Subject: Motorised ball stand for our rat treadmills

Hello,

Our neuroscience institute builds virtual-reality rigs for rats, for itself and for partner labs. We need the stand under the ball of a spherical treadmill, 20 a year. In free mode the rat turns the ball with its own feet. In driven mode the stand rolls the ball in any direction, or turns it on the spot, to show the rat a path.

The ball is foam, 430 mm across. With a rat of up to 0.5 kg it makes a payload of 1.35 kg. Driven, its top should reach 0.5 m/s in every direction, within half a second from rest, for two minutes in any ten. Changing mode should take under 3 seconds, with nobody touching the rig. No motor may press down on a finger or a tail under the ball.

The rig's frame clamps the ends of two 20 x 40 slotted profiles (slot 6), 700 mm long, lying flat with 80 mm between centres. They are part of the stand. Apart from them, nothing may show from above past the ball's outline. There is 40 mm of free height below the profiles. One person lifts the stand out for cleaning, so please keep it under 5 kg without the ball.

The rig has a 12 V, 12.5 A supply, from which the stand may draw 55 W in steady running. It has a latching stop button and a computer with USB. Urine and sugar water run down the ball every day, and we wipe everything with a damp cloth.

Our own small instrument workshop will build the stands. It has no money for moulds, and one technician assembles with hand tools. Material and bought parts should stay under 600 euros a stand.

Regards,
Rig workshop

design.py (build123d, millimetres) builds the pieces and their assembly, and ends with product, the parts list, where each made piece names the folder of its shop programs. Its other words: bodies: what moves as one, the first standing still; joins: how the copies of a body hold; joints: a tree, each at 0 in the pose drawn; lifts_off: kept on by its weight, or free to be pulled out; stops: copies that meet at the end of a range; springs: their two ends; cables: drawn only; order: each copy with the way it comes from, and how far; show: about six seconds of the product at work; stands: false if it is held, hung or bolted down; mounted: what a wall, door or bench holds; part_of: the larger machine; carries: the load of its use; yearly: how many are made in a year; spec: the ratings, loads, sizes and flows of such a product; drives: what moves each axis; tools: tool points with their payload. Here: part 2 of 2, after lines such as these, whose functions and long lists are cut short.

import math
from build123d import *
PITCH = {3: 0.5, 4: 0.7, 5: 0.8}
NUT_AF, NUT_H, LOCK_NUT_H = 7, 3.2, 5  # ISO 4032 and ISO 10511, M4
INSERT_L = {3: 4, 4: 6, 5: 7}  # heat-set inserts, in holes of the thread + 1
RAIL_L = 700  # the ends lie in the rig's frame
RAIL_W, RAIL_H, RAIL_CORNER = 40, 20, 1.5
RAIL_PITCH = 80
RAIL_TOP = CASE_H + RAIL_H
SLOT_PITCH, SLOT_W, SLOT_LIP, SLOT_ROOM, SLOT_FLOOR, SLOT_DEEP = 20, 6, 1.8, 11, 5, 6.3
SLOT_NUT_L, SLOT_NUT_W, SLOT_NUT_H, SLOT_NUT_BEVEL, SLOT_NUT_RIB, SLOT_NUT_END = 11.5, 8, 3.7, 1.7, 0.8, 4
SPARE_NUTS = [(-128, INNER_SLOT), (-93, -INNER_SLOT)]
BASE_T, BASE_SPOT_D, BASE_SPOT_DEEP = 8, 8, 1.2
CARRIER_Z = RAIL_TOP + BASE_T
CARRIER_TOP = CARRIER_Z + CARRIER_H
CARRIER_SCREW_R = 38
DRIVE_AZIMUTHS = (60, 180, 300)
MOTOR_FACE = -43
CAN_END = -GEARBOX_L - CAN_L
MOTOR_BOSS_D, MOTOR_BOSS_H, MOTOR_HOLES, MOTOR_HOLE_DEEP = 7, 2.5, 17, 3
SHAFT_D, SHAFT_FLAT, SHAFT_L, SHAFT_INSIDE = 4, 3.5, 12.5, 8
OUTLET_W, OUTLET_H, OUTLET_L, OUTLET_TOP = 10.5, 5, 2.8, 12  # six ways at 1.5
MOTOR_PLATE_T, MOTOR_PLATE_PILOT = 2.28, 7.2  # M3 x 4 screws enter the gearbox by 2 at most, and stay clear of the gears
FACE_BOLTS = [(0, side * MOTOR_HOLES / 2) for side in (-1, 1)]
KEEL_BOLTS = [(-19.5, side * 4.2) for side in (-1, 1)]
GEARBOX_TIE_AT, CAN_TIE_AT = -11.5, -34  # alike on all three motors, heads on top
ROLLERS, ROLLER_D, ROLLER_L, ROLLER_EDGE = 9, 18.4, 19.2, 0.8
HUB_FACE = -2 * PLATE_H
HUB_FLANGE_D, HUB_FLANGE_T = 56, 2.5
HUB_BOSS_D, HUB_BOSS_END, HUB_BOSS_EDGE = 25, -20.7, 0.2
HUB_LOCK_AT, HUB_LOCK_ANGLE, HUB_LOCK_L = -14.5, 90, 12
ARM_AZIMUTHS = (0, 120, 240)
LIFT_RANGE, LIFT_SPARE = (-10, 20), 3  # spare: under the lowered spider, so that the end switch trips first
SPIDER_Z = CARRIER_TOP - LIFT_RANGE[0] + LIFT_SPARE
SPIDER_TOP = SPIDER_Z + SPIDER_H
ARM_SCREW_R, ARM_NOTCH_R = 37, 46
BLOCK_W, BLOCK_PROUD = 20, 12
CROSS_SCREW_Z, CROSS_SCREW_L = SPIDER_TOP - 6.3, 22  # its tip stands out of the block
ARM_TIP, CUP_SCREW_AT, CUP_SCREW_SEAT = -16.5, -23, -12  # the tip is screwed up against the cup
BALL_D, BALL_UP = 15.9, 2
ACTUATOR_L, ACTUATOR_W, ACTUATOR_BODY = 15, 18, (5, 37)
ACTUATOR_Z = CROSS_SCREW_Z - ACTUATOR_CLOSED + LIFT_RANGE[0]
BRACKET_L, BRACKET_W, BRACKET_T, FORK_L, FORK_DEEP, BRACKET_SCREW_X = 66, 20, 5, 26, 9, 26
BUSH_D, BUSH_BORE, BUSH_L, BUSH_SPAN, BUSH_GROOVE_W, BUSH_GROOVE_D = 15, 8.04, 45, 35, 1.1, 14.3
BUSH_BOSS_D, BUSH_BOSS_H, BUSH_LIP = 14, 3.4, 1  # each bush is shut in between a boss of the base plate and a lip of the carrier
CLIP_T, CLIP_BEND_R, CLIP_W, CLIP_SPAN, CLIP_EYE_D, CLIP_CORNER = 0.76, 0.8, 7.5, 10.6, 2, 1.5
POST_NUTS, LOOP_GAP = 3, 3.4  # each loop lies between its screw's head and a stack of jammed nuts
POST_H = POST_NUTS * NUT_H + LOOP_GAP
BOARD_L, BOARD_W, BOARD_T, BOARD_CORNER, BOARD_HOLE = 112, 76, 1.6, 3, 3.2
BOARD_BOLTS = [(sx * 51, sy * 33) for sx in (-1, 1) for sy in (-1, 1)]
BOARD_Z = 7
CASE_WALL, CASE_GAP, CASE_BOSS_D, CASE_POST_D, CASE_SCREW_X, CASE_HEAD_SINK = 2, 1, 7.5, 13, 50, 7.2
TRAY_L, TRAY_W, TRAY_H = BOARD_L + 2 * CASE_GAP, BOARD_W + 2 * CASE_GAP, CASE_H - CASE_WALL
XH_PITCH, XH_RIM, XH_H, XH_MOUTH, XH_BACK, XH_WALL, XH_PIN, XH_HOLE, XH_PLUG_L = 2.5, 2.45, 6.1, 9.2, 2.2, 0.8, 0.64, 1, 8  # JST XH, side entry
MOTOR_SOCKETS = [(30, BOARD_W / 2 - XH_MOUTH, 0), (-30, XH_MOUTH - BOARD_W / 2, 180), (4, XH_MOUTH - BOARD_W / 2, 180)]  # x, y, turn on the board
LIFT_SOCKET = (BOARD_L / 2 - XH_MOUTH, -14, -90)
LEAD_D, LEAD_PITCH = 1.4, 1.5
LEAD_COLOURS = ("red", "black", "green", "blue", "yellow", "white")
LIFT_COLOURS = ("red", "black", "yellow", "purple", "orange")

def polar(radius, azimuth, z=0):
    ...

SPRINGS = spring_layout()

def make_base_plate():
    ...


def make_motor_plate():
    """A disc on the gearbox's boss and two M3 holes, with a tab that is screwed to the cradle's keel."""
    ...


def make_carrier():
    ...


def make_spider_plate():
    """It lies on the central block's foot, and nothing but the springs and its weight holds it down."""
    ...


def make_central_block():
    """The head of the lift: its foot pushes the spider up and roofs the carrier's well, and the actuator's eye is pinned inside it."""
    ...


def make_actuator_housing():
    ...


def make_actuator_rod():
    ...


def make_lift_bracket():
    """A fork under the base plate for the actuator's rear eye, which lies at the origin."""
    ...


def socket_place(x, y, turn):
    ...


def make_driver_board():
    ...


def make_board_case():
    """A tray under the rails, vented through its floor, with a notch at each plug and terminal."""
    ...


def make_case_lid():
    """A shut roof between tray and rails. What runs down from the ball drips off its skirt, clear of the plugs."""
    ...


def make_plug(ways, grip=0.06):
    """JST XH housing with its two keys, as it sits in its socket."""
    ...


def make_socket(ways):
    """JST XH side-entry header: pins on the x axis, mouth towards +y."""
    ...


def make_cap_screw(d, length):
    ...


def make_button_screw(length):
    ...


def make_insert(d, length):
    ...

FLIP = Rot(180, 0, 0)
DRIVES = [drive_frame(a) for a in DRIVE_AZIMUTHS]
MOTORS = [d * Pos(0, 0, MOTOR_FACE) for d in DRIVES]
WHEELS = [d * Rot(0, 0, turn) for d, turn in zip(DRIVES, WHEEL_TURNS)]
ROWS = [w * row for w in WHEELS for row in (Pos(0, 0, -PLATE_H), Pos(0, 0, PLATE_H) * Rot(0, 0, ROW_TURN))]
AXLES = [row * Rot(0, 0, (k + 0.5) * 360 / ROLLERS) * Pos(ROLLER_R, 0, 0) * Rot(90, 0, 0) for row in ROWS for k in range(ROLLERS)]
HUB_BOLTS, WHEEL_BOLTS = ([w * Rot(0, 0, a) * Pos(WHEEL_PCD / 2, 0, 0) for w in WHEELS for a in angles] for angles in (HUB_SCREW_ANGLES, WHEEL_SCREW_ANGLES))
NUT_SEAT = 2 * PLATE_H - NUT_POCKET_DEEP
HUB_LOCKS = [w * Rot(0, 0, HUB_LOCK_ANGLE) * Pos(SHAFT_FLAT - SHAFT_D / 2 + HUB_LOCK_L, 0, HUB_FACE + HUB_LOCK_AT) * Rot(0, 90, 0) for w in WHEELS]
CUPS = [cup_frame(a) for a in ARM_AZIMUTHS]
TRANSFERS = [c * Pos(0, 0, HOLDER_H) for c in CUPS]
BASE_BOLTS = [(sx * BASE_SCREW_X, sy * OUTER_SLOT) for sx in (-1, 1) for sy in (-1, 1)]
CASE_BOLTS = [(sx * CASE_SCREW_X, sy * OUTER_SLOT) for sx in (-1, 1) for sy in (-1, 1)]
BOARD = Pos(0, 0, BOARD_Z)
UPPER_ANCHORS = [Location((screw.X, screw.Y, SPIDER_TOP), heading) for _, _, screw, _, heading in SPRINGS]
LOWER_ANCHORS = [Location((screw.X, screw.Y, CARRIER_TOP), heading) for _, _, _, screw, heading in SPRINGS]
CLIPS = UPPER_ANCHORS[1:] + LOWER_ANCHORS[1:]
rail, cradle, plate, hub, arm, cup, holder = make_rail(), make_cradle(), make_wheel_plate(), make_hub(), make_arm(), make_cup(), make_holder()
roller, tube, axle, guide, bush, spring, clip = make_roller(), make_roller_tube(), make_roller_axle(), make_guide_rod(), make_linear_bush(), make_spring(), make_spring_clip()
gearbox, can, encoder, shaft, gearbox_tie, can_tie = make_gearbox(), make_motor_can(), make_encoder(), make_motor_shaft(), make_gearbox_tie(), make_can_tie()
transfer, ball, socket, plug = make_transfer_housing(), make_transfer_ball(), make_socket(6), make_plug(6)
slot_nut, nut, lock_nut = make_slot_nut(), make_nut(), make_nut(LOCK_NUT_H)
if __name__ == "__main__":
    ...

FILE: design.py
    motor_plate, face_screw, keel_screw = make_motor_plate(), make_button_screw(4), make_button_screw(6)
    m4 = {length: make_cap_screw(4, length) for length in (8, 12, 20, 22, 30, 40)}
    insert = {d: make_insert(d, length) for d, length in INSERT_L.items()}
    assembly = Compound(children=[
        *[Location((0, side * RAIL_PITCH / 2, RAIL_TOP - RAIL_H / 2)) * rail for side in (-1, 1)],  # Rail
        *[Location((x, y, RAIL_TOP - SLOT_LIP)) * slot_nut for x, y in BASE_BOLTS],  # Slot nut
        *[Location((x, y, RAIL_TOP - RAIL_H + SLOT_LIP)) * FLIP * slot_nut for x, y in CASE_BOLTS],  # Slot nut
        *[Location((x, y, RAIL_TOP - SLOT_DEEP + SLOT_NUT_H), 180) * slot_nut for x, y in SPARE_NUTS],  # Slot nut
        Location((0, 0, RAIL_TOP)) * make_base_plate(),  # Base plate-1
        *[Location((x, y, CARRIER_Z - BASE_SPOT_DEEP)) * m4[12] for x, y in BASE_BOLTS],  # Base screw
        *[Location(polar(CARRIER_SCREW_R, a, CARRIER_Z)) * insert[5] for a in DRIVE_AZIMUTHS],  # Insert M5
        *[Location((side * BRACKET_SCREW_X, 0, CARRIER_Z)) * insert[4] for side in (-1, 1)],  # Insert M4
        Location((0, 0, ACTUATOR_Z)) * make_lift_bracket(),  # Lift bracket-1
        *[Location((side * BRACKET_SCREW_X, 0, RAIL_TOP - BRACKET_T)) * FLIP * m4[12] for side in (-1, 1)],  # Bracket screw
        Location((0, 0, ACTUATOR_Z)) * make_actuator_housing(),  # Actuator housing-1
        Location((0, 0, ACTUATOR_Z - LIFT_RANGE[0])) * make_actuator_rod(),  # Actuator rod-1
        Location((-FORK_L / 2, 0, ACTUATOR_Z), (0, -90, 0)) * m4[30],  # Fork screw-1
        Location((FORK_L / 2 - NUT_H, 0, ACTUATOR_Z), (0, 90, 90)) * lock_nut,  # Fork nut-1
        Location((0, 0, CARRIER_Z)) * make_carrier(),  # Motor carrier-1
        *[Location(polar(ARM_SCREW_R, a, CARRIER_Z + BUSH_BOSS_H + BUSH_L / 2)) * bush for a in ARM_AZIMUTHS],  # Linear bush
        *[place * insert[4] for place in LOWER_ANCHORS],  # Insert M4
        *[Location(polar(CARRIER_SCREW_R, a, CARRIER_TOP)) * make_cap_screw(5, 55) for a in DRIVE_AZIMUTHS],  # Carrier screw
        *[place * cradle for place in MOTORS],  # Motor cradle
        *[place * gearbox for place in MOTORS],  # Gearbox
        *[place * can for place in MOTORS],  # Motor can
        *[place * encoder for place in MOTORS],  # Encoder
        *[place * Location((0, 0, MOTOR_FACE), HUB_LOCK_ANGLE) * shaft for place in WHEELS],  # Motor shaft
        *[place * motor_plate for place in MOTORS],  # Motor plate
        *[place * Location((x, y, MOTOR_PLATE_T)) * face_screw for place in MOTORS for x, y in FACE_BOLTS],  # Face screw
        *[place * Location((x, y, MOTOR_PLATE_T)) * keel_screw for place in MOTORS for x, y in KEEL_BOLTS],  # Keel screw
        *[place * Location((0, 0, GEARBOX_TIE_AT)) * gearbox_tie for place in MOTORS],  # Gearbox tie
        *[place * Location((0, 0, CAN_TIE_AT)) * can_tie for place in MOTORS],  # Can tie
        *[place * Location((0, 0, HUB_FACE)) * hub for place in WHEELS],  # Wheel hub
        *[place * m4[HUB_LOCK_L] for place in HUB_LOCKS],  # Hub lock screw
        *[row * side * plate for row in ROWS for side in (FLIP, Location())],  # Wheel plate
        *[place * axle for place in AXLES],  # Roller axle
        *[place * tube for place in AXLES],  # Roller tube
        *[place * roller for place in AXLES],  # Roller
        *[place * Location((0, 0, -NUT_SEAT)) * FLIP * m4[30] for place in WHEEL_BOLTS],  # Wheel screw
        *[place * Location((0, 0, HUB_FACE - HUB_FLANGE_T)) * FLIP * m4[40] for place in HUB_BOLTS],  # Hub screw
        *[place * Location((0, 0, NUT_SEAT)) * lock_nut for place in WHEEL_BOLTS],  # Wheel nut
        *[place * Location((0, 0, NUT_SEAT)) * lock_nut for place in HUB_BOLTS],  # Hub nut
        Location((0, 0, SPIDER_Z)) * make_spider_plate(),  # Spider plate-1
        *[place * insert[4] for place in UPPER_ANCHORS],  # Insert M4
        Location((0, 0, SPIDER_Z)) * make_central_block(),  # Central block-1
        Location((BLOCK_W / 2, 0, CROSS_SCREW_Z), (0, 90, 0)) * make_insert(4, INSERT_L[3]),  # Block insert-1
        Location((-BLOCK_W / 2, 0, CROSS_SCREW_Z), (0, -90, 0)) * m4[CROSS_SCREW_L],  # Cross screw-1
        *[place * arm for place in CUPS],  # Spider arm
        *[Location(polar(ARM_SCREW_R, a, SPIDER_TOP)) * make_cap_screw(5, 12) for a in ARM_AZIMUTHS],  # Arm screw
        *[Location(polar(ARM_SCREW_R, a, SPIDER_Z), a) * guide for a in ARM_AZIMUTHS],  # Guide rod
        *[place * cup for place in CUPS],  # Support cup
        *[place * holder for place in CUPS],  # Ball holder
        *[place * Location((CUP_SCREW_AT, 0, 0)) * FLIP * insert[3] for place in CUPS],  # Insert M3
        *[place * Location((CUP_SCREW_AT, 0, CUP_SCREW_SEAT)) * FLIP * make_cap_screw(3, 16) for place in CUPS],  # Cup screw
        *[place * transfer for place in TRANSFERS],  # Transfer housing
        *[place * ball for place in TRANSFERS],  # Transfer ball
        *[place * clip for place in CLIPS],  # Spring clip
        *[place * Location((0, 0, CLIP_T)) * m4[8] for place in CLIPS],  # Clip screw
        UPPER_ANCHORS[0] * Location((0, 0, POST_H)) * m4[20],  # Upper anchor screw-1
        LOWER_ANCHORS[0] * Location((0, 0, POST_H)) * m4[20],  # Lower anchor screw-1
        *[place * Location((0, 0, k * NUT_H)) * nut for place in (UPPER_ANCHORS[0], LOWER_ANCHORS[0]) for k in range(POST_NUTS)],  # Anchor nut
        *[Plane(upper, x_dir=polar(1, heading + 90), z_dir=lower - upper).location * spring for upper, lower, _, _, heading in SPRINGS],  # Spring
        BOARD * make_driver_board(),  # Driver board-1
        Location((0, 0, 0)) * make_board_case(),  # Board case-1
        Location((0, 0, TRAY_H)) * make_case_lid(),  # Case lid-1
        *[Location((x, y, BOARD_Z)) * insert[3] for x, y in BOARD_BOLTS],  # Insert M3
        *[place * Location(at) * insert[3] for place in MOTORS for at in KEEL_BOLTS],  # Insert M3
        *[Location((x, y, BOARD_Z + BOARD_T)) * make_cap_screw(3, 6) for x, y in BOARD_BOLTS],  # Board screw
        *[Location((x, y, CASE_HEAD_SINK)) * FLIP * m4[30] for x, y in CASE_BOLTS],  # Case screw
        *[BOARD * socket_place(*place) * socket for place in MOTOR_SOCKETS],  # Motor socket
        *[BOARD * socket_place(*place) * plug for place in MOTOR_SOCKETS],  # Motor plug
        BOARD * socket_place(*LIFT_SOCKET) * make_socket(len(LIFT_COLOURS)),  # Lift socket-1
        BOARD * socket_place(*LIFT_SOCKET) * make_plug(len(LIFT_COLOURS)),  # Lift plug-1
    ])


def copies(name, first, last=None):
    """Names of the copies first to last; of the first so many, if last is left out."""
    return [f"{name}-{n}" for n in (range(first, last + 1) if last else range(1, first + 1))]


def share(name, k, each):
    """Names of the copies in the k-th set of so many."""
    return copies(name, (k - 1) * each + 1, k * each)


def way(place, x=0, y=0, z=1):
    """A direction of a place's own axes, in the product's."""
    return list((place * Pos(x, y, z)).position - place.position)


def put(names, towards=None, travel=30):
    return {"put": [names] if isinstance(names, str) else names, **({"from": towards, "travel": travel} if towards else {})}


UP, DOWN, LEFT, RIGHT = [0, 0, 1], [0, 0, -1], [-1, 0, 0], [1, 0, 0]
THREE = (1, 2, 3)


def turns(*wheels):
    return {f"wheel {k}": turn for k, turn in zip(THREE, wheels)}


def wheel_copies(k):
    """What a bought wheel consists of, without its rollers."""
    return [*share("Wheel plate", k, 4), *share("Roller axle", k, 2 * ROLLERS), *share("Wheel screw", k, 3), *share("Wheel nut", k, 3)]


def bought_wheel_steps(k):
    """As the wheel's supplier has put it together: two rows of rollers, each shut between two plates."""
    out, back = way(DRIVES[k - 1]), way(DRIVES[k - 1], z=-1)
    steps = []
    for row in (2 * k - 1, 2 * k):
        numbers = range((row - 1) * ROLLERS + 1, row * ROLLERS + 1)
        steps += [{"group": f"roller {n}", "steps": [put([f"Roller tube-{n}", f"Roller-{n}"]), put(f"Roller axle-{n}", way(AXLES[n - 1]))]} for n in numbers]
        steps += [put(f"Wheel plate-{2 * row - 1}", out), *[put(f"@roller {n}", out) for n in numbers], put(f"Wheel plate-{2 * row}", out)]
    return [*steps, put(share("Wheel nut", k, 3), out), put(share("Wheel screw", k, 3), back, 40)]


def wheel_steps(k):
    """The bought wheel is screwed to its hub, and the hub is locked on the shaft's flat."""
    out, back = way(DRIVES[k - 1]), way(DRIVES[k - 1], z=-1)
    steps = [{"group": f"bought wheel {k}", "steps": bought_wheel_steps(k)}, put(f"@bought wheel {k}"),
             put(f"Wheel hub-{k}", back, 40), put(share("Hub nut", k, 3), out), put(share("Hub screw", k, 3), back, 50)]
    return [{"group": f"wheel {k}", "steps": steps}, put(f"@wheel {k}", out), put(f"Hub lock screw-{k}", way(HUB_LOCKS[k - 1]), 15)]  # with thread-locking compound


def keel_inserts(k):
    return copies("Insert M3", 6 + 2 * k, 7 + 2 * k)


def cradle_steps(k):
    out = way(DRIVES[k - 1])
    return [{"group": f"cradle {k}", "steps": [put(f"Motor cradle-{k}"), put(keel_inserts(k), out, 10)]}, put(f"@cradle {k}", out, 70)]


def motor_steps(k):
    out = way(DRIVES[k - 1])
    steps = [put([f"{part}-{k}" for part in ("Gearbox", "Motor can", "Encoder", "Motor shaft")]), put(f"Motor plate-{k}", out, 15), put(share("Face screw", k, 2), out, 15)]  # with thread-locking compound
    return [{"group": f"motor {k}", "steps": steps}, put(f"@motor {k}", out, 70), put(share("Keel screw", k, 2), out, 15),
            {"put": [f"Gearbox tie-{k}", f"Can tie-{k}"], "in_place": "tied"}]


def cup_steps(k):
    up, down = way(CUPS[k - 1]), way(CUPS[k - 1], z=-1)
    holder_steps = [put(f"Ball holder-{k}"), put(f"Insert M3-{k}", down, 10), put([f"Transfer housing-{k}", f"Transfer ball-{k}"], up, 20)]
    steps = [{"group": f"holder {k}", "steps": holder_steps}, put(f"Spider arm-{k}"), put(f"Support cup-{k}", up), put(f"@holder {k}", up, 15), put(f"Cup screw-{k}", down)]
    return [{"group": f"arm {k}", "steps": steps}, put(f"@arm {k}", list(polar(1, ARM_AZIMUTHS[k - 1])), 40)]


def leads(stations, colours):
    """Loose wires side by side. A station is a point, a heading, and the step from one wire to the next."""
    return [{"d": LEAD_D, "finish": f"{colour} plastic",
             "through": [["frame", list(Vector(at) + Vector(step) * (i - (len(colours) - 1) / 2)), list(Vector(heading).normalized())] for at, heading, step in stations]}
            for i, colour in enumerate(colours)]


def plug_station(socket):
    place = BOARD * socket_place(*socket) * Pos(0, XH_BACK + XH_WALL + XH_PLUG_L, XH_H / 2)
    return place.position, way(place, 0, -1, 0), way(place, XH_PITCH, 0, 0)


def above_rails(loop):
    return [((x, y, RAIL_TOP + z), heading, Vector(step).normalized() * LEAD_PITCH) for (x, y, z), heading, step in loop]


def motor_leads(k, side, lean, loop):
    """Out of the cradle's window, over its wall to one side, leaning towards the wheel, along the loop, and into the plug."""
    outlet = MOTORS[k - 1] * Pos(OUTLET_TOP, 0, CAN_END - OUTLET_L / 2)
    start = (outlet.position, way(outlet, 1, side * 0.3, lean / 2), way(outlet, 0, -side * LEAD_PITCH, 0))
    over = ((outlet * Pos(7.5, side * 13, 15 * lean)).position, way(outlet, 0.1, side, 0.8 * lean), way(outlet, 0.7 * LEAD_PITCH, 0, -0.7 * LEAD_PITCH))
    return leads([start, over, *above_rails(loop), plug_station(MOTOR_SOCKETS[k - 1])], LEAD_COLOURS)


# The leads' ways: side, lean, and stations measured from the rails' top
MOTOR_LOOPS = [
    (1, 1, [((69, 66, 67), (1, 0.1, -0.8), (0.4, -0.6, 0.7)), ((85, 65, 42), (0, 0, -1), (1, -0.3, 0)), ((66, 70, 2), (-1, 0.2, -1.3), (1, -0.2, -0.7)), ((34, 66, -34), (-0.4, -0.7, -0.8), (1, 0, -0.3))]),
    (-1, 0.2, [((-64, -34, 67), (-0.1, -1, -0.4), (0.6, -0.3, 0.8)), ((-73, -58, 38), (-0.1, -0.5, -1), (0.8, -0.6, 0.2)), ((-67, -71, 0), (0.6, -0.2, -1), (0.9, -0.2, 0.5)), ((-35, -64, -35), (0.5, 1, -0.7), (1, -0.3, 0.3))]),
    (1, 0.2, [((2, -68, 66), (-1, -0.4, -0.6), (-0.5, 0.3, 0.6)), ((-7, -73, 42), (0, -0.15, -1), (-1, 0.2, 0)), ((1, -76, 0), (0.2, 0.1, -1), (-1, 0, -0.2)), ((4, -68, -34), (0, 1, -1), (-1, 0, 0))]),
]
LIFT_LOOP = [((0, -ACTUATOR_W / 2, -2), (0, -1, 0), (1, 0, 0)), ((9, -15, -6), (1, 0, -0.2), (0, 1, 0)), ((64, -14, -14), (1, 0, -0.2), (0, 1, 0)), ((77, -14, -28), (0, 0, -1), (0, 1, 0))]

GEARMOTOR = "gear motor 25 mm, spur gearbox 75:1, 12 V, 130 rpm, 0.35 N m at 1.4 A, Hall encoder 48 counts"
ACTUATOR = "micro linear actuator 12 V, 80 N, 6.5 mm/s, stroke 30, self-locking, with end switches and 10 kOhm position potentiometer"
OMNI_WHEEL = "double omni wheel 100 x 39, bore 27, 18 rubber rollers, nylon plates, 15 kg"
TRANSFER = "ball castor 15.9, press-in 24, steel ball, 50 kg"
TIE = {"bought": "cable tie 3.6 x 200, nylon, 180 N", "material": "pa66", "finish": "black plastic", "grams": 0.7, "flexible": True}
WHITE_PRINT = {"material": "PETG", "finish": "#ece9e6 plastic"}
WHEEL_DRIVE = {"rated": 0.35, "peak": 0.8, "speed": 780, "brake": False}  # the bridges limit each motor to 2.9 A
WHEEL_RAMP = 0.3  # seconds at least from rest to full speed and back, twice that to reverse: over 0.13 N m the ball would climb off its wheels
PAYLOAD_KG = 1.35  # a solid foam ball of 430 mm and a rat of 0.5 kg

product = {
    "name": "Omni-wheel ball stand for a rodent VR treadmill",
    "yearly": 20,
    "pieces": {
        "Rail": {"folder": "rail", "material": "aluminium 6063-T6", "finish": "#dcdde4 anodised aluminium"},
        "Base plate": {"folder": "base_plate", **WHITE_PRINT},
        "Motor carrier": {"folder": "motor_carrier", **WHITE_PRINT},
        "Motor cradle": {"folder": "motor_cradle", **WHITE_PRINT},
        "Spider plate": {"folder": "spider_plate", **WHITE_PRINT},
        "Central block": {"folder": "central_block", **WHITE_PRINT},
        "Spider arm": {"folder": "spider_arm", **WHITE_PRINT},
        "Support cup": {"folder": "support_cup", **WHITE_PRINT},
        "Lift bracket": {"folder": "lift_bracket", **WHITE_PRINT},
        "Board case": {"folder": "board_case", **WHITE_PRINT},
        "Case lid": {"folder": "case_lid", **WHITE_PRINT},
        "Ball holder": {"folder": "ball_holder", "material": "PETG", "finish": "#2b2b2d plastic"},
        "Motor plate": {"folder": "motor_plate", "material": "stainless steel 304", "finish": "#85878a steel"},
        "Wheel hub": {"folder": "wheel_hub", "material": "aluminium 6061-T6", "finish": "aluminium",
                      "threads": [{"male": False, "d": 4, "pitch": PITCH[4], "from": list(polar(HUB_BOSS_D / 2, HUB_LOCK_ANGLE, HUB_LOCK_AT)), "to": list(polar(SHAFT_D / 2, HUB_LOCK_ANGLE, HUB_LOCK_AT))}]},
        "Guide rod": {"folder": "guide_rod", "material": "stainless steel 303", "finish": "stainless steel"},
        "Spring": {"folder": "spring", "material": "stainless steel 304", "finish": "stainless steel"},
        "Spring clip": {"folder": "spring_clip", "material": "stainless steel 304", "finish": "stainless steel"},
        "Driver board": {"folder": "driver_board", "material": "FR4", "finish": "green"},
        # Plates, rollers, tubes, axles, three screws and their nuts are one catalogue wheel of 290 g
        "Wheel plate": {"bought": OMNI_WHEEL, "material": "PA6-GF30", "finish": "#55585c plastic", "grams": 29},
        "Roller": {"bought": OMNI_WHEEL, "material": "rubber NR", "finish": "black rubber", "grams": 5.2},
        "Roller tube": {"bought": OMNI_WHEEL, "material": "brass", "finish": "brass", "grams": 2.2},
        "Roller axle": {"bought": OMNI_WHEEL, "material": "brass", "finish": "brass", "grams": 1.5},
        "Wheel screw": {"bought": OMNI_WHEEL, "material": "steel", "finish": "zinc steel", "grams": 3.7},
        "Wheel nut": {"bought": OMNI_WHEEL, "material": "steel", "finish": "zinc steel", "grams": 1},
        # Gearbox, can, encoder and shaft are one bought unit; its gears, bushes and rotor are left out
        "Gearbox": {"bought": GEARMOTOR, "material": "steel", "finish": "#85878a steel", "grams": 42,
                    "threads": [{"male": False, "d": 3, "pitch": PITCH[3], "from": [x, y, 0], "to": [x, y, -MOTOR_HOLE_DEEP]} for x, y in FACE_BOLTS]},
        "Motor can": {"bought": GEARMOTOR, "material": "steel", "finish": "zinc steel", "grams": 52},
        "Encoder": {"bought": GEARMOTOR, "material": "plastic", "finish": "black plastic", "grams": 8},
        "Motor shaft": {"bought": GEARMOTOR, "material": "steel", "finish": "steel", "grams": 2},
        "Gearbox tie": TIE,
        "Can tie": TIE,
        "Actuator housing": {"bought": ACTUATOR, "material": "plastic and aluminium", "finish": "black plastic", "grams": 28},
        "Actuator rod": {"bought": ACTUATOR, "material": "aluminium", "finish": "aluminium", "grams": 6},
        "Linear bush": {"bought": "plain linear bush 8 x 15 x 45, solid polymer, dry running", "material": "acetal (POM)", "finish": "#e6d98a plastic", "grams": 8},
        # The small balls under a transfer unit's large one are left out
        "Transfer housing": {"bought": TRANSFER, "material": "stainless steel", "finish": "stainless steel", "grams": 28},
        "Transfer ball": {"bought": TRANSFER, "material": "bearing steel", "finish": "chrome", "grams": 16.4},
        "Motor socket": {"bought": "JST XH side-entry header, 6 ways, 3 A", "material": "pa66", "finish": "white plastic", "grams": 0.8},
        "Motor plug": {"bought": "JST XH plug, 6 ways, 3 A", "material": "pa66", "finish": "white plastic", "grams": 0.6},
        "Lift socket": {"bought": "JST XH side-entry header, 5 ways, 3 A", "material": "pa66", "finish": "white plastic", "grams": 0.7},
        "Lift plug": {"bought": "JST XH plug, 5 ways, 3 A", "material": "pa66", "finish": "white plastic", "grams": 0.5},
        "Slot nut": {"bought": "T-slot nut for profile 20, slot 6, M4, slide-in, steel", "material": "mild steel", "finish": "zinc steel", "grams": 2.4,
                     "threads": [{"male": False, "d": 4, "pitch": PITCH[4], "from": [0, 0, SLOT_NUT_RIB], "to": [0, 0, -SLOT_NUT_H]}]},
        **{name: {"bought": size, "finish": "zinc steel"} for name, size in {
            "Base screw": "ISO4762 M4x12", "Bracket screw": "ISO4762 M4x12", "Fork screw": "ISO4762 M4x30", "Fork nut": "ISO10511 M4", "Carrier screw": "ISO4762 M5x55",
            "Hub lock screw": "ISO4762 M4x12", "Hub screw": "ISO4762 M4x40", "Hub nut": "ISO10511 M4", "Face screw": "ISO7380 M3x4", "Keel screw": "ISO7380 M3x6", "Cross screw": "ISO4762 M4x22",
            "Arm screw": "ISO4762 M5x12", "Cup screw": "ISO4762 M3x16", "Clip screw": "ISO4762 M4x8", "Upper anchor screw": "ISO4762 M4x20",
            "Lower anchor screw": "ISO4762 M4x20", "Anchor nut": "ISO4032 M4", "Board screw": "ISO4762 M3x6", "Case screw": "ISO4762 M4x30"}.items()},
        **{f"Insert M{d}": {"bought": f"INSERT M{d}x{length}"} for d, length in INSERT_L.items()},
        "Block insert": {"bought": "INSERT M4x4"},
    },
    "bodies": {
        "frame": [],
        "post": ["Central block-1", "Block insert-1", "Cross screw-1", "Actuator rod-1"],
        "spider": ["Spider plate-1", "Upper anchor screw-1", *copies("Anchor nut", POST_NUTS),
                   *copies("Insert M4", 6, 8), *copies("Spring clip", 2), *copies("Clip screw", 2),
                   *[c for name in ("Spider arm", "Arm screw", "Guide rod", "Support cup", "Ball holder", "Insert M3", "Cup screw", "Transfer housing") for c in copies(name, 3)]],
        **{f"wheel {k}": [f"Motor shaft-{k}", f"Wheel hub-{k}", f"Hub lock screw-{k}", *share("Hub screw", k, 3), *share("Hub nut", k, 3), *wheel_copies(k)] for k in THREE},
        **{f"roller {n}": [f"Roller tube-{n}", f"Roller-{n}"] for n in range(1, len(AXLES) + 1)},
        **{f"support ball {k}": [f"Transfer ball-{k}"] for k in THREE},
    },
    "joins": [
        *[[f"{tie} tie-{k}", bound, "tie"] for k in THREE for tie, part in (("Gearbox", "Gearbox"), ("Can", "Motor can")) for bound in (f"{part}-{k}", f"Motor cradle-{k}")],
        *[[c, "Motor carrier-1", "glue"] for c in copies("Motor cradle", 3)],  # epoxy; the webs clock them, and keep it out of the screws' holes
        ["Linear bush-1", "Motor carrier-1", "press"],
        *[[f"Transfer housing-{k}", f"Ball holder-{k}", "press"] for k in THREE],
        *[[f"{part}-{k}", seat, "press"] for k in THREE for part, seat in (("Insert M3", f"Ball holder-{k}"), ("Insert M5", "Base plate-1"))],
        *[[c, seat, "press"] for first, last, seat in ((1, 2, "Base plate-1"), (3, 5, "Motor carrier-1"), (6, 8, "Spider plate-1")) for c in copies("Insert M4", first, last)],
        *[[c, "Board case-1", "press"] for c in copies("Insert M3", 4, 7)],
        *[[c, f"Motor cradle-{k}", "press"] for k in THREE for c in keel_inserts(k)],
        ["Block insert-1", "Central block-1", "press"],
        *[[f"Motor plug-{k}", f"Motor socket-{k}", "press"] for k in THREE], ["Lift plug-1", "Lift socket-1", "press"],
        *[[c, "Driver board-1", "solder"] for c in (*copies("Motor socket", 3), "Lift socket-1")],
        ["Slot nut-9", "Rail-2", "rests"], ["Slot nut-10", "Rail-1", "rests"],  # spares, on the slots' floors
    ],
    "joints": [
        {"name": "lift", "type": "slide", "on": "frame", "moves": "post", "at": [0, 0, CARRIER_TOP], "axis": UP, "range": list(LIFT_RANGE)},
        # The block sinks away under a spider that is held up, so the actuator can't crush a finger or a tail
        {"name": "overrun", "type": "slide", "on": "post", "moves": "spider", "at": [0, 0, SPIDER_Z], "axis": UP, "range": [0, -LIFT_RANGE[0]], "lifts_off": True},
        *[{"name": f"wheel {k}", "type": "hinge", "on": "frame", "moves": f"wheel {k}", "at": list(place.position), "axis": way(place)} for k, place in zip(THREE, MOTORS)],
        *[{"name": f"roller {n + 1}", "type": "hinge", "on": f"wheel {n // (2 * ROLLERS) + 1}", "moves": f"roller {n + 1}", "at": list(place.position), "axis": way(place)} for n, place in enumerate(AXLES)],
        *[{"name": f"support ball {k}", "type": "ball", "on": "spider", "moves": f"support ball {k}", "at": list((place * Pos(0, 0, BALL_UP)).position), "axis": way(place), "range": [-180, 180]} for k, place in zip(THREE, TRANSFERS)],
    ],
    "stops": [*[{"joint": "lift", "at": end, "between": ["Actuator rod-1", "Actuator housing-1"]} for end in LIFT_RANGE],
              {"joint": "overrun", "at": 0, "between": ["Spider plate-1", "Central block-1"]}],
    "drives": [
        *[{"joint": f"wheel {k}", "by": [f"Gearbox-{k}", f"Motor shaft-{k}"], **WHEEL_DRIVE} for k in THREE],
        {"joint": "lift", "by": ["Actuator housing-1", "Actuator rod-1"], "rated": 45, "peak": 80, "speed": 6.5, "brake": False},
    ],
    "tools": [{"on": f"Transfer housing-{k}", "at": list((place * Pos(0, 0, BALL_UP + BALL_D / 2)).position), "payload_kg": PAYLOAD_KG / 3} for k, place in zip(THREE, TRANSFERS)],
    "springs": [{"copy": f"Spring-{k}", "from": ["spider", list(upper)], "to": ["frame", list(lower)]} for k, (upper, lower, *_) in zip(THREE, SPRINGS)],
    # Rails of the driver board:
    #   +12V   the rig's 12 V 12.5 A supply, on the XT30 socket J1, through the 6.3 A fuse F1 and Q1, which blocks a reversed supply
    #   LOGIC  +12V through the 0.2 A resettable fuse F2; feeds the controller A1
    #   VM     +12V through the rig's latching stop button, on plug-in terminal J2; feeds all four bridges, 4.5 A rated, 9 A for a moment
    #   +5V    the controller's regulator, 30 mA for the three encoders and the lift's potentiometer
    # Wheel motors 1 to 3: bridges U1 to U3 (DRV8871, 2.9 A), resettable fuses F3 to F5 (hold 1.5 A, trip 2.8 A), sockets J3 to J5, red and black leads
    # Their encoders: inputs A0 to A5 of the controller, the same sockets; green ground, blue +5V, yellow and white channels
    # Rolling the ball takes 0.5 A a motor. To keep the cradles cool, the controller drives for a quarter of any ten minutes at most,
    # and cuts a wheel that lags its command for a second; if it fails to, that wheel's fuse trips.
    # Lift actuator: bridge U4 (0.3 A), resettable fuse F6 (hold 0.5 A), socket J6, red and black leads; its end switches are inside it
    # Its potentiometer: input A7, the same socket; yellow +5V, purple wiper, orange ground. The lift stops at -8 to drive and at 0 to run free.
    # The rig's computer plugs into the controller's USB socket; input A6 reads the stop button
    # Supply, stop button, computer and their cords belong to the rig, and are left out
    "cables": [*[wire for k, route in zip(THREE, MOTOR_LOOPS) for wire in motor_leads(k, *route)], *leads([*above_rails(LIFT_LOOP), plug_station(LIFT_SOCKET)], LIFT_COLOURS)],

    "order": [
        put(copies("Rail", 2)),
        put(copies("Slot nut", 2) + copies("Slot nut", 5, 6), LEFT, RAIL_L / 2), put(copies("Slot nut", 9, 10), LEFT, RAIL_L / 2),
        put(copies("Slot nut", 3, 4) + copies("Slot nut", 7, 8), RIGHT, RAIL_L / 2),
        {"group": "base", "steps": [
            {"group": "lift", "steps": [put("Lift bracket-1"), put(["Actuator housing-1", "Actuator rod-1"], UP), put("Fork screw-1", LEFT, 40), put("Fork nut-1", RIGHT, 25)]},
            put("Base plate-1"), put(copies("Insert M5", 3) + copies("Insert M4", 2), UP, 15), put("@lift", DOWN, 100), put(copies("Bracket screw", 2), DOWN)]},
        put("@base", UP), put(copies("Base screw", 4), UP),
        {"group": "carrier", "steps": [put("Motor carrier-1"), put(copies("Linear bush", 3), DOWN, 50), put(copies("Insert M4", 3, 5), UP), *[step for k in THREE for step in cradle_steps(k)],
                                       put(copies("Spring clip", 3, 4), UP), put(copies("Clip screw", 3, 4), UP)]},
        put("@carrier", UP, 90), put(copies("Carrier screw", 3), UP, 60),
        {"group": "block", "steps": [put("Central block-1"), put("Block insert-1", RIGHT, 10)]}, put("@block", UP), put("Cross screw-1", LEFT, 25),
        {"group": "spider", "steps": [
            put("Spider plate-1"), put(copies("Insert M4", 6, 8), UP, 15), *[step for k in THREE for step in cup_steps(k)],
            put(copies("Guide rod", 3), DOWN, 25), put(copies("Arm screw", 3), UP, 20),  # drawn tight on the bench, with thread-locking compound
            put(copies("Spring clip", 2), UP), put(copies("Clip screw", 2), UP)]},
        put("@spider", UP, 80),
        *[put(nut, UP, 15) for nut in copies("Anchor nut", 2 * POST_NUTS)], put(["Upper anchor screw-1", "Lower anchor screw-1"], UP, 35), put(copies("Spring", 3), UP),
        *[step for k in THREE for step in motor_steps(k)],
        *[step for k in THREE for step in wheel_steps(k)],
        {"group": "case", "steps": [
            {"group": "board", "steps": [put("Driver board-1"), put([*copies("Motor socket", 3), "Lift socket-1"], UP, 10)]},
            put("Board case-1"), put(copies("Insert M3", 4, 7), UP), put("@board", UP), put(copies("Board screw", 4), UP), put("Case lid-1", UP)]},
        put("@case", DOWN, 15), put(copies("Case screw", 4), DOWN),
        *[put(name, way(BOARD * socket_place(*place), 0, 1, 0), 12) for name, place in zip([*copies("Motor plug", 3), "Lift plug-1"], [*MOTOR_SOCKETS, LIFT_SOCKET])],
    ],
    "show": [
        {"move": {"lift": LIFT_RANGE[0]}, "seconds": 1.6},
        {"move": turns(180, -360, 180), "seconds": 1.2},
        {"move": turns(490, -360, -130), "seconds": 1.2},
        {"move": turns(720, -130, 100), "seconds": 1},
        {"move": {"lift": 8}, "seconds": 2.8},
    ],
    "carries": [{"on": copies(name, 3), "newtons": 10 * PAYLOAD_KG} for name in ("Transfer housing", "Wheel hub")],
    "stands": False,
    "mounted": copies("Rail", 2),
    "part_of": "rodent VR rig",
    "spec": {"grams": 3800, "volts": 12, "watts": 55, "wheel_ramp_seconds": WHEEL_RAMP},
}
